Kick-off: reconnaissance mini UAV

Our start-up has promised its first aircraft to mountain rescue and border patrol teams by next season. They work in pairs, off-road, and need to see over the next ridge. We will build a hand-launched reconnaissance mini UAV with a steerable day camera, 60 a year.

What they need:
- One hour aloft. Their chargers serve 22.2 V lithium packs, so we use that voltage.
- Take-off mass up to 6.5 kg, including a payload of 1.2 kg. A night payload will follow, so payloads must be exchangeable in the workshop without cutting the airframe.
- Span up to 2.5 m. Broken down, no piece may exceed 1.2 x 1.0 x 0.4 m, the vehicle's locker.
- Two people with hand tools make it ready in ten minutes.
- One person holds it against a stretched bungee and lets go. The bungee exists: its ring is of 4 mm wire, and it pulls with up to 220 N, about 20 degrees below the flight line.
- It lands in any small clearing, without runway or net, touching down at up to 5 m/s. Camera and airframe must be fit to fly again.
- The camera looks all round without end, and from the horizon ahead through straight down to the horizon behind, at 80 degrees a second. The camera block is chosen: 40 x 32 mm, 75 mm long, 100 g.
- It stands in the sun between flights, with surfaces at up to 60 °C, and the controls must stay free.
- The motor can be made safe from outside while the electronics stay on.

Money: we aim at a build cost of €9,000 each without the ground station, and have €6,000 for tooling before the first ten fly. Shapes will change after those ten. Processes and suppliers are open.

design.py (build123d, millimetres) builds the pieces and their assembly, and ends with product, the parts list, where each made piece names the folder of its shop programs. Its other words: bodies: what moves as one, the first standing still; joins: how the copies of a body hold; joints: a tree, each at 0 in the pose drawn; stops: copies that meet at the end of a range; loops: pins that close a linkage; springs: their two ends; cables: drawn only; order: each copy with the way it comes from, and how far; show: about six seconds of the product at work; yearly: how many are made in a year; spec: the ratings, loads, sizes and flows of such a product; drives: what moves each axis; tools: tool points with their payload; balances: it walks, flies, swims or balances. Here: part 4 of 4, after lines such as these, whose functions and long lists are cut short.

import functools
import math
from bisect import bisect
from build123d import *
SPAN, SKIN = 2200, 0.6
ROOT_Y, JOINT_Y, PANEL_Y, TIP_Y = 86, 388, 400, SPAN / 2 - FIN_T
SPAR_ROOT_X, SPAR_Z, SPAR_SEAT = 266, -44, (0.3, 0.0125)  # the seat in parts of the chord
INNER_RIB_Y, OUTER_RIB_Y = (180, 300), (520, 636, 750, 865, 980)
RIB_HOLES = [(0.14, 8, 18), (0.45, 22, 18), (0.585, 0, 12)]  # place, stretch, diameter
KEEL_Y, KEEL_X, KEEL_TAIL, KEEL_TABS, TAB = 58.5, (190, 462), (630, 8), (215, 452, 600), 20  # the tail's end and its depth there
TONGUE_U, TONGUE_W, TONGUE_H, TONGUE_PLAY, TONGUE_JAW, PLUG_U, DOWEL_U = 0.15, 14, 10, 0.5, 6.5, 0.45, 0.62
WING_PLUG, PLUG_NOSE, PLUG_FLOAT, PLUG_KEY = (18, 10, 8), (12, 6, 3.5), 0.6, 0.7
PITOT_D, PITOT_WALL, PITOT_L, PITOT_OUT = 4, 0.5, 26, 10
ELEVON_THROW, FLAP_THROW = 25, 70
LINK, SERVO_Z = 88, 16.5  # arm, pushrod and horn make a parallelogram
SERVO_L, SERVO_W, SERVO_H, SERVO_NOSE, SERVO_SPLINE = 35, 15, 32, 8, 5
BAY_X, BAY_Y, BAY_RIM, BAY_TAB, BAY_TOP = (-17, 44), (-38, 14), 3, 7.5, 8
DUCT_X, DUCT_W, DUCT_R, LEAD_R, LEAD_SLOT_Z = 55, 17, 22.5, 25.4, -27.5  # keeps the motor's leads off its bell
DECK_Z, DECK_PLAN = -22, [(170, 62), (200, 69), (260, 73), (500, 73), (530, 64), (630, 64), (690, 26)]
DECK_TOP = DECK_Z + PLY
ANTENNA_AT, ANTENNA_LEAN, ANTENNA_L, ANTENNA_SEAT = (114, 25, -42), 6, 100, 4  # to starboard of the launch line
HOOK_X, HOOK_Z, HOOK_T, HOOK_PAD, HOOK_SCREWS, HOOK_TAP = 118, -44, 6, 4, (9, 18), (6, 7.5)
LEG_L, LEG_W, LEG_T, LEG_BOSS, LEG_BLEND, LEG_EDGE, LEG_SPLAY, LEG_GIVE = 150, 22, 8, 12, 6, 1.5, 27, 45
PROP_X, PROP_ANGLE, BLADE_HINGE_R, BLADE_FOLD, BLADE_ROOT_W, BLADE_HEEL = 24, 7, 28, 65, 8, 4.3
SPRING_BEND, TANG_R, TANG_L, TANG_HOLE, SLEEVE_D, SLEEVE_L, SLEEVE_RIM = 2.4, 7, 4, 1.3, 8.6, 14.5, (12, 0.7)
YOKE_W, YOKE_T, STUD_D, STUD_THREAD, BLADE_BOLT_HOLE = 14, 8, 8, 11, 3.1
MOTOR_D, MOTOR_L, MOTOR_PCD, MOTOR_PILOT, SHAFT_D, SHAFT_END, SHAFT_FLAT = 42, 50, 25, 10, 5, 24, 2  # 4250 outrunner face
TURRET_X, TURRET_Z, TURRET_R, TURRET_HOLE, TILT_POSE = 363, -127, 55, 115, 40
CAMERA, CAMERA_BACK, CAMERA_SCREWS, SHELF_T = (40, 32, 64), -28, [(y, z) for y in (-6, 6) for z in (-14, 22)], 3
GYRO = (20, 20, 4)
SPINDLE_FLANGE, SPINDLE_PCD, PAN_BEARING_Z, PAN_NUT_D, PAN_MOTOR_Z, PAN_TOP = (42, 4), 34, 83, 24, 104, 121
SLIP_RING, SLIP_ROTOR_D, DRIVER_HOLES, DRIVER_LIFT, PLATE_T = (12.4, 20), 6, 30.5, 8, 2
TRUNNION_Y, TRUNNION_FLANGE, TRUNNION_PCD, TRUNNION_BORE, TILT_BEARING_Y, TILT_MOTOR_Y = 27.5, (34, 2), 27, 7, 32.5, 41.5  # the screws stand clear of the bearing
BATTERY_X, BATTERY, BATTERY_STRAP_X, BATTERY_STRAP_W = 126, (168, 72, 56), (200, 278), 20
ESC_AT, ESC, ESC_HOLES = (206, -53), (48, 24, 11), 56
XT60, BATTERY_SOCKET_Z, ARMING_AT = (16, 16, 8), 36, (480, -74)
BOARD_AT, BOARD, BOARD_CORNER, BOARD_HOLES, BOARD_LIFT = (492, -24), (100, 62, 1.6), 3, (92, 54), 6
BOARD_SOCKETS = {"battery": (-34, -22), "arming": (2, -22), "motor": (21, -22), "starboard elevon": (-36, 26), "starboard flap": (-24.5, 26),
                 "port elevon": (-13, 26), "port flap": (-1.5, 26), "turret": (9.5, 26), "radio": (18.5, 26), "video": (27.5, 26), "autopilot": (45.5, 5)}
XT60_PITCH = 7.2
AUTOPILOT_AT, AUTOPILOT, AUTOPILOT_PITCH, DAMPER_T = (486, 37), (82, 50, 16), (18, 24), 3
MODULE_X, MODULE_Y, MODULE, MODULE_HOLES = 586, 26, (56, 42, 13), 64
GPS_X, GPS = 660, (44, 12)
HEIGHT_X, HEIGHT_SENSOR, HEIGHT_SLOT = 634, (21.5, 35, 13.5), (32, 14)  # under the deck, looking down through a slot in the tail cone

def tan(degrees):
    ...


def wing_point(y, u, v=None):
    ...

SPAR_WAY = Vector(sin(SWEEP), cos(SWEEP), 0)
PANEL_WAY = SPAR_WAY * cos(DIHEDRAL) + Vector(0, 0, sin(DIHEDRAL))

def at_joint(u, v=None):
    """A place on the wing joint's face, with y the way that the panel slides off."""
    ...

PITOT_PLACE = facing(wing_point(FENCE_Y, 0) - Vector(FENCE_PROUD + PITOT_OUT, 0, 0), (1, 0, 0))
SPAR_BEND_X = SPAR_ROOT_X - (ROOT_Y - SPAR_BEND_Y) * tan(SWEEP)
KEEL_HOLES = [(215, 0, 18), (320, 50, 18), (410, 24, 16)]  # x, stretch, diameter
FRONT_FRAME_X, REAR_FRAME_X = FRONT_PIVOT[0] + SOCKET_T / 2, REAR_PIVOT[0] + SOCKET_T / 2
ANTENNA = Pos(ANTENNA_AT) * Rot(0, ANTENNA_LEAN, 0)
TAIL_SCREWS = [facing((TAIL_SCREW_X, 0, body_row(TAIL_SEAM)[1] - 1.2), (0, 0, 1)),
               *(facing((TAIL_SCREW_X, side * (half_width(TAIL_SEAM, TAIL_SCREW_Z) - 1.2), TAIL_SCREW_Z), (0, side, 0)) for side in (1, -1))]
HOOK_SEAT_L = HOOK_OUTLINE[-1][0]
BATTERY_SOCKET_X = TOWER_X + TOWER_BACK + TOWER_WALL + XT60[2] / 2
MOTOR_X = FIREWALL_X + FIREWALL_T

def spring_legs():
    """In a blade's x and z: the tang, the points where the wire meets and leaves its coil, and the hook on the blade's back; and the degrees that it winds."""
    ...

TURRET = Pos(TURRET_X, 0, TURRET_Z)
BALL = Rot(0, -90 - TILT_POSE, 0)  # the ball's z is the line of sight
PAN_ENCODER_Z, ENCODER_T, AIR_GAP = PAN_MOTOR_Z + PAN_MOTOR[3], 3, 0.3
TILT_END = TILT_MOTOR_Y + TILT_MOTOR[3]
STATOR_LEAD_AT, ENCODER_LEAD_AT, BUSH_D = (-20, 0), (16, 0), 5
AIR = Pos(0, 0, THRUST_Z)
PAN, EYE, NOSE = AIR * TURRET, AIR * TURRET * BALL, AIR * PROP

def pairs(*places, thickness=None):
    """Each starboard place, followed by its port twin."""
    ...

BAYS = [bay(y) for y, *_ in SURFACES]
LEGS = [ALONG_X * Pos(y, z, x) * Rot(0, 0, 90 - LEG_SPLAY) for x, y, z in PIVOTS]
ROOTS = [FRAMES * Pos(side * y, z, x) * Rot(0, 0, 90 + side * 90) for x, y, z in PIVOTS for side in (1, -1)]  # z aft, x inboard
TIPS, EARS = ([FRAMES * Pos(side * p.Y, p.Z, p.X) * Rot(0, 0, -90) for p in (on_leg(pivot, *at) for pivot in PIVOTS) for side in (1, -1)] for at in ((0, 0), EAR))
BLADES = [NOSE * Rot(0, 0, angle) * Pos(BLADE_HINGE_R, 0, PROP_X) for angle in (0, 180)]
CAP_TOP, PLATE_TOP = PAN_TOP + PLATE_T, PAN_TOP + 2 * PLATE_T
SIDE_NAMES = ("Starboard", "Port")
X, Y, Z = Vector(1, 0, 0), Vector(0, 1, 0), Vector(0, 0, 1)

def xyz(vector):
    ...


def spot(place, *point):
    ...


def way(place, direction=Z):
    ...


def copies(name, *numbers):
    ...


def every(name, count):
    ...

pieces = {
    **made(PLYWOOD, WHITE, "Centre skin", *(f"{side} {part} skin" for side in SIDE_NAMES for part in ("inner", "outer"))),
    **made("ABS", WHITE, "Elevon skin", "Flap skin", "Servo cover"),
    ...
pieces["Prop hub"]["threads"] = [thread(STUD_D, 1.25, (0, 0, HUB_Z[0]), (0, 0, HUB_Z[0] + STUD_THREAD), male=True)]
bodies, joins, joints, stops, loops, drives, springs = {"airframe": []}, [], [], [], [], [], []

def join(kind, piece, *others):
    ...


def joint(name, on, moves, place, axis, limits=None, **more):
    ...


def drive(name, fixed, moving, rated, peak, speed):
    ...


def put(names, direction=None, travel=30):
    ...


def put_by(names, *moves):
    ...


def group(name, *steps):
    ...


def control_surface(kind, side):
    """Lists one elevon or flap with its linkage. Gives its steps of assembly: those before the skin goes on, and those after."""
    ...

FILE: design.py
def wing_half(side):
    """Lists one side's inner wing and outer panel. Gives the steps that fit each.
    Each frame is built and bonded in the open, on its spar in a jig. The tapered skin is then drawn on from the tip, and meets the glue only as it seats."""
    hand, n = SIDE_NAMES[side], side + 1
    spar_way, panel_way, outboard = (Vector(v.X, v.Y * (1, -1)[side], v.Z) for v in (SPAR_WAY, PANEL_WAY, Y))
    inner, outer, root, junction, panel, tip = (f"{hand} {part}-1" for part in ("inner skin", "outer skin", "root rib", "junction rib", "panel rib", "tip rib"))
    inner_ribs, outer_ribs = [f"Inner rib {k}-{n}" for k in "AB"], [f"Outer rib {k}-{n}" for k in "ABCDE"]
    fin_inserts, fin_screws = copies("Fin insert", n, n + 2), copies("Fin screw", n, n + 2)
    join("glue", "Centre spar-1", root, junction, *inner_ribs)
    for cap in every("Spar cap", 2):
        join("glue", cap, root, *inner_ribs)
    join("glue", f"Keel-{n}", "Spar cap-1", "Centre skin-1")
    join("glue", root, "Centre skin-1", inner)
    join("glue", inner, junction, *inner_ribs)
    join("glue", outer, panel, tip, *outer_ribs)
    join("glue", f"Flap spar-{n}", *inner_ribs)
    join("glue", f"Elevon spar-{n}", *outer_ribs[:-1])
    join("glue", f"Outer spar-{n}", f"Wing joiner-{n}", panel, tip, *outer_ribs)
    join("glue", f"Wing joiner-{n}", f"Joiner nose-{n}")
    join("glue", junction, f"Wing socket-{n}")
    join("glue", panel, f"Wing plug-{n}", f"Wing dowel-{n}")
    join("press", junction, f"Wing insert-{n}")  # all inserts are knurled and set hot
    join("press", tip, *fin_inserts)
    elevon_frame, elevon_steps = control_surface(0, side)
    flap_frame, flap_steps = control_surface(1, side)
    centre = [put(root, spar_way, 350), *(put(rib_copy, spar_way, 250) for rib_copy in inner_ribs), *flap_frame, put(inner, spar_way, 340),
              put(junction, spar_way, 40), put(f"Wing insert-{n}", -Z, 30), put(f"Wing socket-{n}", spar_way, 25), *flap_steps]
    field = [group(f"{hand} panel", put(f"Outer spar-{n}"), put(panel, -panel_way, 30), *(put(rib_copy, panel_way, 640) for rib_copy in outer_ribs), put(tip, panel_way, 30),
                   *elevon_frame, put(outer, panel_way, 760), *elevon_steps,
                   put(f"Wing joiner-{n}", -panel_way, 140), put([f"Joiner nose-{n}", f"Wing dowel-{n}", f"Wing plug-{n}"], -spar_way, 25),
                   put(fin_inserts, outboard, 15), put(f"Fin-{n}", outboard, 15), put(fin_screws, outboard, 20)),
             put(f"@{hand} panel", spar_way, 180), put(f"Wing bolt-{n}", -Z, 45)]
    return centre, field


join("glue", "Centre spar-1", *every("Spar cap", 2))
bodies["propeller"] = ["Motor rotor-1", "Prop hub-1", "Hub screw-1", "Yoke pin-1", "Prop yoke-1", "Prop nut-1", "Spinner-1", "Spinner screw-1",
                       *(copy for part in ("Blade bolt", "Blade nut", "Spring sleeve", "Blade spring") for copy in every(part, 2))]
# By the motor's encoder the controller stops the blades level, and holds them there: clear of the bungee until its ring has dropped, and of the ground in the landing.
# Level, a struck blade folds between the front leg and the wing.
PARKED = 180 - PROP_ANGLE
join("press", "Prop hub-1", "Yoke pin-1")
joint("propeller", "airframe", "propeller", NOSE, -X)
drive("propeller", "Motor stator-1", "Motor rotor-1", 0.6, 0.85, 8000 * 6)  # at rest and full throttle: 7700 rpm, 37 A, 38 N of thrust
for k, place in enumerate(BLADES, 1):
    bodies[f"blade {k}"] = [f"Blade-{k}"]
    joint(f"blade {k}", "propeller", f"blade {k}", place, -way(place, Y), [0, BLADE_FOLD], after={"propeller": PARKED})
    stops += [{"joint": f"blade {k}", "at": end, "between": [f"Blade-{k}", "Prop yoke-1"]} for end in (0, BLADE_FOLD)]
    tang, *_, hook, _ = spring_legs()
    springs.append({"copy": f"Blade spring-{k}", "from": ["propeller", spot(place, tang.X, YOKE_W / 2 - TANG_L, tang.Y)], "to": [f"blade {k}", spot(place, hook.X, 0, hook.Y)]})

(starboard_wing, starboard_panel), (port_wing, port_panel) = wing_half(0), wing_half(1)

LEG_NAMES = [f"{end} {side.lower()} leg" for end in ("front", "rear") for side in SIDE_NAMES]
ROLLER_NAMES = [name.replace("leg", "roller") for name in LEG_NAMES]
LEG_SOCKETS = every("Front leg socket", 2) + every("Rear leg socket", 2)
for k, (name, roller, socket, root, tip) in enumerate(zip(LEG_NAMES, ROLLER_NAMES, LEG_SOCKETS, ROOTS, TIPS), 1):
    bodies[name] = [f"Leg-{k}", *copies("Leg pin", k, k + 4), *copies("Leg clip", k, k + 4), f"Roller pin-{k}", f"Roller clip-{k}"]
    bodies[roller] = [f"Roller-{k}"]
    for part, number in (("Leg", k), ("Leg", k + 4), ("Roller", k)):
        join("snap", f"{part} clip-{number}", f"{part} pin-{number}")
    joint(name, "airframe", name, root, X * (-1) ** k, [0, LEG_GIVE])
    joint(roller, name, roller, tip, X * (-1) ** k)
    stops += [{"joint": name, "at": end, "between": [f"Leg-{k}", socket]} for end in (0, LEG_GIVE)]
LEG_EARS = [[name, spot(ear)] for name, ear in zip(LEG_NAMES, EARS)]
springs += [{"copy": f"{end} strap-1", "from": LEG_EARS[2 * k], "to": LEG_EARS[2 * k + 1]} for k, end in enumerate(("Front", "Rear"))]

bodies["drum"] = ["Turret drum-1", "Pan spindle-1", "Ring nut-1", "Pan rotor-1", "Pan encoder ring-1", "Slip ring rotor-1", "Tilt stator-1", "Tilt encoder head-1",
                  *every("Pan bearing inner", 2), *every("Drum screw", 4), *every("Tilt housing", 2), *every("Housing screw", 6), *every("Tilt bearing outer", 2),
                  *every("Cheek cover", 2), *every("Cheek screw", 6), "Tilt stop screw-1", "Bearing spacer-1", "Wave spring-1"]
bodies["ball"] = ["Ball shell-1", "Ball bezel-1", "Bezel seal-1", "Window-1", "Camera-1", "Rate gyro-1", "Tilt rotor-1", "Tilt encoder ring-1", "Trunnion plug-1", "Trunnion bush-1",
                  *every("Trunnion", 2), *every("Trunnion screw", 6), *every("Tilt bearing inner", 2), *every("Bezel screw", 4), *every("Camera screw", 4)]
joint("pan", "airframe", "drum", PAN, Z)
joint("tilt", "drum", "ball", PAN, -Y, [-TILT_POSE, 180 - TILT_POSE])
# The drum's stop screw ends the ball's travel 3 degrees beyond the controller's range
drive("pan", "Pan stator-1", "Pan rotor-1", 0.15, 0.3, 90)
drive("tilt", "Tilt stator-1", "Tilt rotor-1", 0.07, 0.12, 90)

join("glue", "Grip plate-1", "Centre skin-1", *every("Keel", 2))
join("glue", "Deck-1", *every("Keel", 2), "Rear frame-1", "Power socket-2", "Autopilot damper-1", "Positioning receiver-1", "Height sensor-1")
join("glue", "Battery stop-1", "Power socket-1")
join("glue", "Mid body-1", "Centre skin-1", "Deck-1", "Front frame-1", "Rear frame-1", "Cowl-1", "Hatch gasket-1")
join("glue", "Cowl-1", "Firewall-1", "Front frame-1")
join("glue", "Autopilot-1", "Autopilot damper-1")
join("tie", "Battery-1", *every("Battery strap", 2))  # each strap closes on itself over 100 mm of hook and loop
join("tie", "Deck-1", *every("Battery strap", 2))
join("glue", "Pitot tube-1", "Starboard junction rib-1")
join("press", "Mid body-1", *every("Hatch insert", 2))
join("press", "Tail cone-1", *every("Tail insert", 3))
join("press", "Power socket-1", "Battery plug-1")  # both plugs hold by their sprung contacts, and pull out by hand
join("press", "Power socket-2", "Arming plug-1")
join("glue", "Pan housing-1", "Pan stator-1", "Pan encoder head-1")
join("glue", "Pan spindle-1", "Pan rotor-1", "Pan encoder ring-1", "Slip ring rotor-1")  # the last with soft silicone, so that it pulls out
join("glue", "Tilt housing-1", "Tilt stator-1")
join("glue", "Tilt housing-2", "Tilt encoder head-1")
join("glue", "Trunnion-1", "Tilt rotor-1")
join("glue", "Trunnion-2", "Tilt encoder ring-1")
join("press", "Turret cap-1", *every("Cable bush", 2))
join("press", "Trunnion-1", "Trunnion plug-1")
join("press", "Trunnion-2", "Trunnion bush-1")
join("glue", "Window-1", "Ball bezel-1")
join("glue", "Rate gyro-1", "Camera-1")
for k in (1, 2):
    join("press", f"Tilt bearing inner-{k}", f"Trunnion-{k}")

SIGHT = way(EYE)


def bearing(name, k):
    return [f"{name} bearing outer-{k}", f"{name} bearing inner-{k}"]


def tilt_stub(k, outboard, closure):
    """The bearing is pressed on at the bench, by its inner ring, while the trunnion's flange lies on the anvil."""
    return [group(f"trunnion {k}", put(f"Trunnion-{k}"), put(bearing("Tilt", k), outboard, 25), put(closure, -outboard, 10)),
            put(f"@trunnion {k}", outboard, 40), put(copies("Trunnion screw", *range(3 * k - 2, 3 * k + 1)), outboard, 40)]


def cheek(k, outboard, shim, sensing):
    three = range(3 * k - 2, 3 * k + 1)
    return [put(shim, outboard, 20), put(f"Tilt housing-{k}", outboard, 30),
            put(copies("Housing screw", *three), outboard, 15), put(sensing, outboard, 15),
            put(f"Cheek cover-{k}", outboard, 20), put(copies("Cheek screw", *three), outboard, 20)]


turret_steps = [
    put("Pan housing-1"), put(bearing("Pan", 1), Z, 45), put(bearing("Pan", 2), Z, 45), put("Bearing clamp-1", Z), put(every("Clamp screw", 3), Z, 35),
    put("Pan spindle-1", -Z, 50), put("Ring nut-1", Z),
    put(["Pan stator-1", "Pan rotor-1"], Z), put(["Pan encoder head-1", "Pan encoder ring-1"], Z), put("Turret cap-1", Z), put(every("Cap screw", 2) + every("Cable bush", 2), Z),
    put(["Slip ring body-1", "Slip ring rotor-1"], Z, 40), put(every("Slip ring screw", 3), Z), put(every("Driver post", 4), Z), put("Turret driver-1", Z), put(every("Driver screw", 4), Z),
    put("Turret drum-1", -Z), put(every("Drum screw", 4), -Z, 140),
    group("optics", put("Ball bezel-1"), put("Window-1", SIGHT), put("Camera-1", -SIGHT, 80), put(every("Camera screw", 4), way(EYE, X)), put("Rate gyro-1", -SIGHT)),
    group("ball", put("Ball shell-1"), put("Bezel seal-1", SIGHT), put("@optics", SIGHT, 90), put(every("Bezel screw", 4), SIGHT)),
    put("@ball", -Z, 110), put("Tilt stop screw-1", Y, 15),
    *tilt_stub(1, Y, "Trunnion plug-1"), *tilt_stub(2, -Y, "Trunnion bush-1"),
    *cheek(1, Y, "Bearing spacer-1", ["Tilt stator-1", "Tilt rotor-1"]), *cheek(2, -Y, "Wave spring-1", ["Tilt encoder head-1", "Tilt encoder ring-1"])]
deck_steps = [
    put("Deck-1"), put(every("Isolator", 4), Z), put(every("Isolator foot screw", 4), -Z), put("Turret plate-1", Z), put(every("Isolator head screw", 4), Z),
    put(["Motor controller-1", "Radio-1", "Video encoder-1", "Positioning receiver-1", "Autopilot damper-1", "Power socket-2", "Battery stop-1"], Z),
    put([*every("Deck bolt", 6), *every("Stop bolt", 2), *every("Board post", 4), "Power socket-1"], Z), put([*every("Deck nut", 12), "Height sensor-1"], -Z),
    put(["Power board-1", "Autopilot-1"], Z), put(every("Board screw", 4), Z)]
body_steps = [
    put("Mid body-1"), put(every("Hatch insert", 2), Z), put("Hatch gasket-1", Z, 60), put("Launch hook-1", -Z), put(every("Hook screw", 2), Z, 120),
    put_by("Antenna socket-1", way(AIR * ANTENNA) * 30, -X * 45), put("Antenna nut-1", -way(AIR * ANTENNA)),
    put("Rear frame-1", -Z, 130), put_by("Rear leg socket-1", -Y * 35, -Z * 120), put_by("Rear leg socket-2", Y * 35, -Z * 120), put(copies("Socket screw", *range(7, 13)), X, 50),
    group("front frame", put("Front frame-1"), put(every("Front leg socket", 2), -X), put(every("Socket screw", 6), X)), put("@front frame", -X)]
order = [
    put("Centre spar-1"), put("Spar cap-1", Z), put("Spar cap-2", -Z), put("Centre skin-1", SPAR_WAY, 540),
    *starboard_wing, *port_wing, put("Pitot tube-1", -X, 40), put(every("Keel", 2), Z, 60), put("Grip plate-1", Z, 60),
    group("deck", *deck_steps), put("@deck", Z), group("body", *body_steps), put("@body", Z, 130),
    group("nose", put("Cowl-1"), put("Firewall-1", X, 60), put(["Motor stator-1", "Motor rotor-1"], X, 70), put(every("Motor screw", 4), -X)), put("@nose", -X, 70),
    group("tail", put("Tail cone-1"), *(put(f"Tail insert-{k}", way(place)) for k, place in enumerate(TAIL_SCREWS, 1))), put("@tail", X, 260),
    *(put(f"Tail screw-{k}", way(place)) for k, place in enumerate(TAIL_SCREWS, 1)),
    group("turret", *turret_steps), put("@turret", -Z, 100), put(every("Turret screw", 4), Z, 90),
    *(put(f"Leg-{k}", way(place, X)) for k, place in enumerate(pairs(*LEGS), 1)), put(every("Leg pin", 4), -X, 26),
    *(put(f"Leg clip-{k}", -way(place, X), 12) for k, place in enumerate(ROOTS, 1)),
    put(["Front strap-1", "Rear strap-1"], Z), put(copies("Leg pin", 5, 6, 7, 8), -X), put(copies("Leg clip", 5, 6, 7, 8), Z, 12),
    put(every("Roller", 4), Z), put(every("Roller pin", 4), -X), put(every("Roller clip", 4), Z, 12),
    group("hub", put("Prop hub-1"), put("Yoke pin-1", -X)), put("@hub", -X), put("Hub screw-1", way(NOSE, X)),
    group("blades", put("Prop yoke-1"), *(step for k, place in enumerate(BLADES, 1) for step in (
        put(f"Blade-{k}", way(place, X)), put(f"Blade bolt-{k}", -way(place, Y), 40), *(put(f"{part}-{k}", way(place, Y), 35) for part in ("Blade spring", "Spring sleeve", "Blade nut"))))),
    put("@blades", -X), put("Prop nut-1", -X), put("Spinner-1", -X, 40), put("Spinner screw-1", -X),
    *starboard_panel, *port_panel, put("Antenna-1", -way(AIR * ANTENNA)),
    put("Battery-1", Z, 100), {"put": every("Battery strap", 2), "in_place": "wound"}, put("Battery plug-1", Z, 50),
    put("Hatch-1", Z, 50), put(every("Hatch screw", 2), Z, 50), put("Arming plug-1", -Y)]


def lead(d, colour, *corners, on="airframe", bend=3.3):
    """A cable through corners in the aircraft's datum, rounded to so many diameters. on: one body, or one for each corner."""
    points = [Vector(corner) + AIR.position for corner in corners]
    owners = [on] * len(points) if isinstance(on, str) else on
    ways = [(b - a).normalized() for a, b in zip(points, points[1:])]
    through = [[owners[0], xyz(points[0]), xyz(ways[0])]]
    for point, owner, way_in, way_out in zip(points[1:], owners[1:], ways, ways[1:]):
        reach = bend * d * tan(way_in.get_angle(way_out) / 2) + 0.2
        through += [[owner, xyz(point - way_in * reach), xyz(way_in)], [owner, xyz(point + way_out * reach), xyz(way_out)]]
    return {"d": d, "finish": f"{colour} rubber", "through": [*through, [owners[-1], xyz(points[-1]), xyz(ways[-1])]]}


def at(place, x=0, y=0, z=0):
    return (place * Pos(x, y, z)).position


def from_board(name, height, shift=0):
    """A socket's pad on the power board, and the corner above it."""
    x, y = (a + b for a, b in zip(BOARD_AT, BOARD_SOCKETS[name]))
    return [Vector(x + shift, y, DECK_TOP + BOARD_LIFT + BOARD[2]), Vector(x + shift, y, height)]


def from_autopilot(column, row, height):
    """One of the autopilot's eight sockets, and the corner above it."""
    x, y = AUTOPILOT_AT[0] + AUTOPILOT_PITCH[0] * (column - 1.5), AUTOPILOT_AT[1] + AUTOPILOT_PITCH[1] * (row - 0.5)
    return [Vector(x, y, DECK_TOP + DAMPER_T + AUTOPILOT[2] - 4), Vector(x, y, height)]


def from_module(side, x, y, height):
    """A socket on top of the radio (1) or the video encoder (-1), and the corner above it."""
    return [Vector(MODULE_X + x, side * MODULE_Y + y, z) for z in (DECK_TOP + MODULE[2], height)]


def from_driver(y, height):
    return [at(TURRET, 14, y, DRIVER_TOP + 4.9), Vector(TURRET_X + 14, y, height)]


def flipped(side, *points):
    return [Vector(p.X, p.Y * (1, -1)[side], p.Z) for p in map(Vector, points)]


def rib_hole(y, u=PLUG_U, up=0):
    return wing_point(y, u) + Z * up


def servo_leads(side):
    """Forward through the rear frame, down beside the turret, and out through keel and ribs."""
    name, inner_y = SIDE_NAMES[side].lower(), INNER_RIB_Y[0]
    lanes = [flipped(side, (REAR_FRAME_X + 12, 31 + 3 * k, 16), (TURRET_X + 3 + 3 * k, 46, 16), (TURRET_X + 3 + 3 * k, 46, SPAR_Z + 3 * k),
                     (KEEL_HOLES[1][0], 46, SPAR_Z + 3 * k), (KEEL_HOLES[1][0] - 4, ROOT_Y, SPAR_Z + 3 * k), rib_hole(inner_y - 6, up=5 * k)) for k in (0, 1)]
    over_servo = [at(BAYS[1], -4, y, SERVO_Z + 10.5) for y in (BAY_Y[0] - 4, -8)]
    inlets = [[at(place, 9, -SERVO_SPLINE - SERVO_H - reach, SERVO_Z) for reach in (12, 0)] for place in BAYS]
    return [lead(2.4, "orange", *from_board(f"{name} flap", 16), *lanes[0], *flipped(side, *inlets[1])),
            lead(2.4, "orange", *from_board(f"{name} elevon", 16), *lanes[1],
                 *flipped(side, *over_servo, rib_hole(INNER_RIB_Y[1], up=4), at(at_joint(PLUG_U), y=-40), at(at_joint(PLUG_U), y=-WING_PLUG[1] - 4))),
            lead(2.4, "orange", *flipped(side, at(at_joint(PLUG_U), y=WING_PLUG[1]), at(at_joint(PLUG_U), y=30), rib_hole(OUTER_RIB_Y[0]), rib_hole(OUTER_RIB_Y[1] - 6), *inlets[0]))]


def power_leads(pole):
    """12 AWG, plus (1) or minus (-1): battery to plug, socket to board, the arming loop, and board to motor controller."""
    colour, pin, x, plug_top = ("black", "red")[pole > 0], pole * XT60_PITCH / 2, BATTERY_SOCKET_X, BATTERY_SOCKET_Z + XT60[0]
    return [lead(3.4, colour, (x - 48, pin, DECK_TOP + BATTERY[2]), (x - 48, pin, plug_top + 13), (x, pin, plug_top + 13), (x, pin, plug_top)),
            lead(3.4, colour, (x, pin, BATTERY_SOCKET_Z - XT60[0]), (x, pin, 6), (x + 20 + pin / 2, pin, 6), (x + 34 + pin / 2, pin - 30, 6), (TURRET_X + 3, pin - 56, 9),
                 (REAR_FRAME_X, -46 + pin / 2, 14), *from_board("battery", 14, pin)[::-1]),
            lead(3.4, "red", *((ARMING_AT[0] + pin, ARMING_AT[1] + 10, z) for z in (DECK_TOP + XT60[2], 20)), *from_board("arming", 20, pin)[::-1], bend=3.1),
            lead(3.4, colour, *from_board("motor", 22, -pin), (ARMING_AT[0] + 10, -33 - pin / 2, 22), (REAR_FRAME_X, -42 - pin / 2, 21), (x + 18, ESC_AT[1] - pin / 2, 21),
                 *((ESC_AT[0] + 6, ESC_AT[1] - 3 - pin, z) for z in (21, DECK_TOP + ESC[2])))]


def motor_lead(d, colour, y, lane):
    """From the controller along the port wall, through the front frame's slot and the cowl's duct to the motor's foot. y: its place in the duct."""
    level, z = DECK_TOP + 6, -math.sqrt(LEAD_R ** 2 - y ** 2)
    return lead(d, colour, (ESC_AT[0] - ESC[0] / 2, lane, level), (BATTERY_X + 24, lane, level), (BATTERY_X - 4, lane + 1, level), (MOTOR_X + MOTOR_L + 8, y, LEAD_SLOT_Z),
                (FRONT_FRAME_X - 6, y, LEAD_SLOT_Z), (DUCT_X + 10, y, z), (MOTOR_X + 9.5, y, z), (MOTOR_X + 3, y * MOTOR_D / 2 / LEAD_R, z * MOTOR_D / 2 / LEAD_R))


def in_turret(d, colour, *corners, **more):
    return lead(d, colour, *(at(TURRET, *corner) for corner in corners), **more)


DRIVER_UNDER, DRIVER_TOP = CAP_TOP + DRIVER_LIFT, CAP_TOP + DRIVER_LIFT + 1.6
SLIP_RING_END, DRUM_WAY, CHEEK_WAY = PAN_TOP - SLIP_RING[1] - 7, 63, 51.3
HOSE_U = RIB_HOLES[0][0]


# Rails, all from the 22.2 V 10 Ah battery (fused, 60 A) through its XT60 pair to the power board, where a 5 A fuse guards the converters:
#   22.2 V 37 A  shunt, arming plug, motor controller (50 A), three phases to the motor and a lead from its encoder. The arming plug is the stop:
#                pulled, it cuts the motor and leaves the electronics on. The autopilot gives the throttle, and the order to park the blades.
#   6 V 3 A      4 A at peak, and twice, one converter a wing: elevon servo (through the wing connector) and flap servo, 2 A peak each.
#                Their pulses come from the autopilot through the board; each servo reads its own potentiometer.
#   12 V 3 A     radio 0.5 A, video encoder 0.25 A, turret driver 1.3 A (2.2 A at peak). The driver feeds the pan motor and reads the pan
#                encoder; through the slip ring it feeds the tilt motor and camera, and reads tilt encoder and rate gyro.
#   5 V 3 A      autopilot 0.5 A, which feeds the positioning receiver and height sensor, reads the pack's volts and amps and the pitot hose,
#                and talks to turret driver and radio. Video goes from the turret to the encoder, the radio and the whip.
cables = [
    *power_leads(1), *power_leads(-1), *servo_leads(0), *servo_leads(1),
    *(motor_lead(3, "black", 2 - 3.2 * k, ESC_AT[1] + 7.8 - 3.2 * k) for k in range(3)), motor_lead(2, "grey", 4.8, ESC_AT[1] + 10.6),
    lead(3.5, "grey", *from_board("autopilot", 18), *from_autopilot(3, 0, 18)[::-1]),
    lead(2, "white", *from_autopilot(1, 0, 24), (REAR_FRAME_X, -22, 24), (TURRET_X - 50, -43, 24), *((ESC_AT[0] + 18, ESC_AT[1] + 9, z) for z in (24, DECK_TOP + ESC[2]))),
    lead(2, "white", *from_autopilot(0, 0, 21), (REAR_FRAME_X, 14, 21), *from_driver(6, 23)[::-1]),
    lead(2.4, "red", *from_board("turret", 21), (REAR_FRAME_X, -12, 21), (REAR_FRAME_X - 30, -10, 21), *from_driver(0, 24)[::-1]),
    lead(2, "black", *from_driver(-6, 23), (REAR_FRAME_X - 30, -15, 21), (MODULE_X - 60, -18, 21), *from_module(-1, -22, 0, 14)[::-1]),
    lead(2.4, "red", *from_board("radio", 13), *from_module(1, -22, -12, 13)[::-1]),
    lead(2.4, "red", *from_board("video", 10), *from_module(-1, -22, 12, 10)[::-1]),
    lead(2.4, "grey", *from_module(-1, 20, 4, 8), *from_module(1, 20, -4, 8)[::-1]),
    lead(2.4, "white", *from_autopilot(2, 0, 22), *from_module(1, -22, 0, 14)[::-1]),
    lead(2.4, "black", *from_autopilot(3, 1, 16), (MODULE_X + 20, 40, 12), *((GPS_X - 10, 0, z) for z in (8, DECK_TOP + GPS[1]))),
    # Round the deck's edge to the height sensor under it
    lead(2, "white", *from_autopilot(2, 1, 6), (520, 58, 6), (HEIGHT_X + 24, 58, 6),
         *((HEIGHT_X + x, y, DECK_Z - HEIGHT_SENSOR[2] / 2) for x, y in ((24, 58), (0, 30), (0, HEIGHT_SENSOR[1] / 2)))),
    lead(2.5, "black", *from_module(1, -22, 12, 19), (REAR_FRAME_X, 44, 19), (TURRET_X - 20, 58, 12), (BATTERY_X + 60, 44, -10), (BATTERY_X - 4, 45, -8),
         at(ANTENNA, z=ANTENNA_SEAT + 28), at(ANTENNA, z=ANTENNA_SEAT + 7)),
    lead(3, "white", at(PITOT_PLACE, z=PITOT_L), at(PITOT_PLACE, z=PITOT_L + 14), *(rib_hole(y, HOSE_U) for y in (*INNER_RIB_Y[::-1], ROOT_Y)), (KEEL_HOLES[0][0], KEEL_Y, SPAR_Z + 3),
         (KEEL_HOLES[0][0] + 2, 40, SPAR_Z + 12), (SPAR_BEND_X - 14, 34, -29), (TURRET_X - 48, 12, -29), (TURRET_X - 48, 12, 19), (REAR_FRAME_X, 39, 21), *from_autopilot(0, 1, 21)[::-1], bend=3.1),
    in_turret(1.6, "black", (-17, 0, DRIVER_UNDER), (*STATOR_LEAD_AT, CAP_TOP + 2), (*STATOR_LEAD_AT, PAN_ENCODER_Z)),
    in_turret(1.6, "grey", (*ENCODER_LEAD_AT, DRIVER_UNDER), (*ENCODER_LEAD_AT, PAN_ENCODER_Z + ENCODER_T)),
    in_turret(3, "grey", (0, 0, DRIVER_UNDER), (0, 0, CAP_TOP + 1.5)),
    in_turret(1.6, "black", (1, 1.6, SLIP_RING_END), (1, 1.6, DRUM_WAY), (8, 50.3, DRUM_WAY), (8, 50.3, 21), (8, TILT_END, 12), on="drum"),
    in_turret(1.6, "grey", (1.6, -0.8, SLIP_RING_END), (1.6, -0.8, DRUM_WAY), (8, -50.3, DRUM_WAY), (8, -50.3, 13), (8, -TILT_MOTOR_Y - ENCODER_T, 10), on="drum"),
    in_turret(2, "black", (-1.2, 0, SLIP_RING_END), (-1.2, 0, DRUM_WAY), (0, -CHEEK_WAY, DRUM_WAY), (0, -CHEEK_WAY, 0), (0, -CAMERA[1] / 2, 0), on=["drum"] * 4 + ["ball"], bend=3.1),
    lead(1, "grey", *(at(TURRET * BALL, x, 0, CAMERA_BACK - drop) for x, drop in ((GYRO[0] / 2, 3.6), (GYRO[0] / 2 + 7, 3.6), (GYRO[0] / 2 + 7, 0))), on="ball"),
]

product = {
    "name": "Bird-Eye 400 hand-launched reconnaissance mini UAV",
    "yearly": 60,
    "balances": True,
    "pieces": pieces, "bodies": bodies, "joins": joins, "joints": joints, "stops": stops, "loops": loops, "drives": drives, "springs": springs,
    "tools": [{"on": "Turret plate-1", "at": spot(PAN), "payload_kg": 1.2}],  # the payload is the turret itself, not a load on top of it
    "cables": cables,  # leads are laid, and plugged or soldered, as their pieces go in; their plugs are not drawn
    "order": order,
    "show": [
        {"move": {"propeller": 720, "starboard elevon": -20, "port elevon": -20}, "seconds": 1},
        {"move": {"propeller": 1800, "starboard elevon": 25, "port elevon": -25, "pan": 90, "tilt": -30}, "seconds": 1.3},
        {"move": {"propeller": 2880, "starboard elevon": -25, "port elevon": 25, "pan": -120, "tilt": 50}, "seconds": 1.5},
        {"move": {"propeller": 3240 + PARKED, "starboard elevon": 0, "port elevon": 0, "pan": 0, "tilt": 140}, "seconds": 1},
        # Landing: the blades are parked, the flaps brake, and with the elevons full down they throw the aircraft over onto its legs
        {"move": {"starboard flap": FLAP_THROW, "port flap": FLAP_THROW, "starboard elevon": ELEVON_THROW, "port elevon": ELEVON_THROW}, "seconds": 0.8},
        {"move": {**dict.fromkeys(LEG_NAMES, 35), **dict.fromkeys(ROLLER_NAMES, -300), "blade 1": BLADE_FOLD, "blade 2": BLADE_FOLD}, "seconds": 0.4},
        {"move": dict.fromkeys([*LEG_NAMES, *ROLLER_NAMES, "blade 1", "blade 2"], 0), "seconds": 0.5}],
    "spec": {"grams": 5600, "size": [None, SPAN, None], "volts": 22.2, "watts": 175, "run_hours": 1,
             "loads": [{"on": "Launch hook-1", "newtons": 220, "way": [-0.94, 0, -0.34], "at": spot(AIR, HOOK_X + HOOK_SEAT_L, 0, HOOK_Z - 9)},
                       {"on": "Rear leg socket-1", "newtons": 880, "way": [0, -0.87, -0.49], "at": spot(ROOTS[2])}]},
}
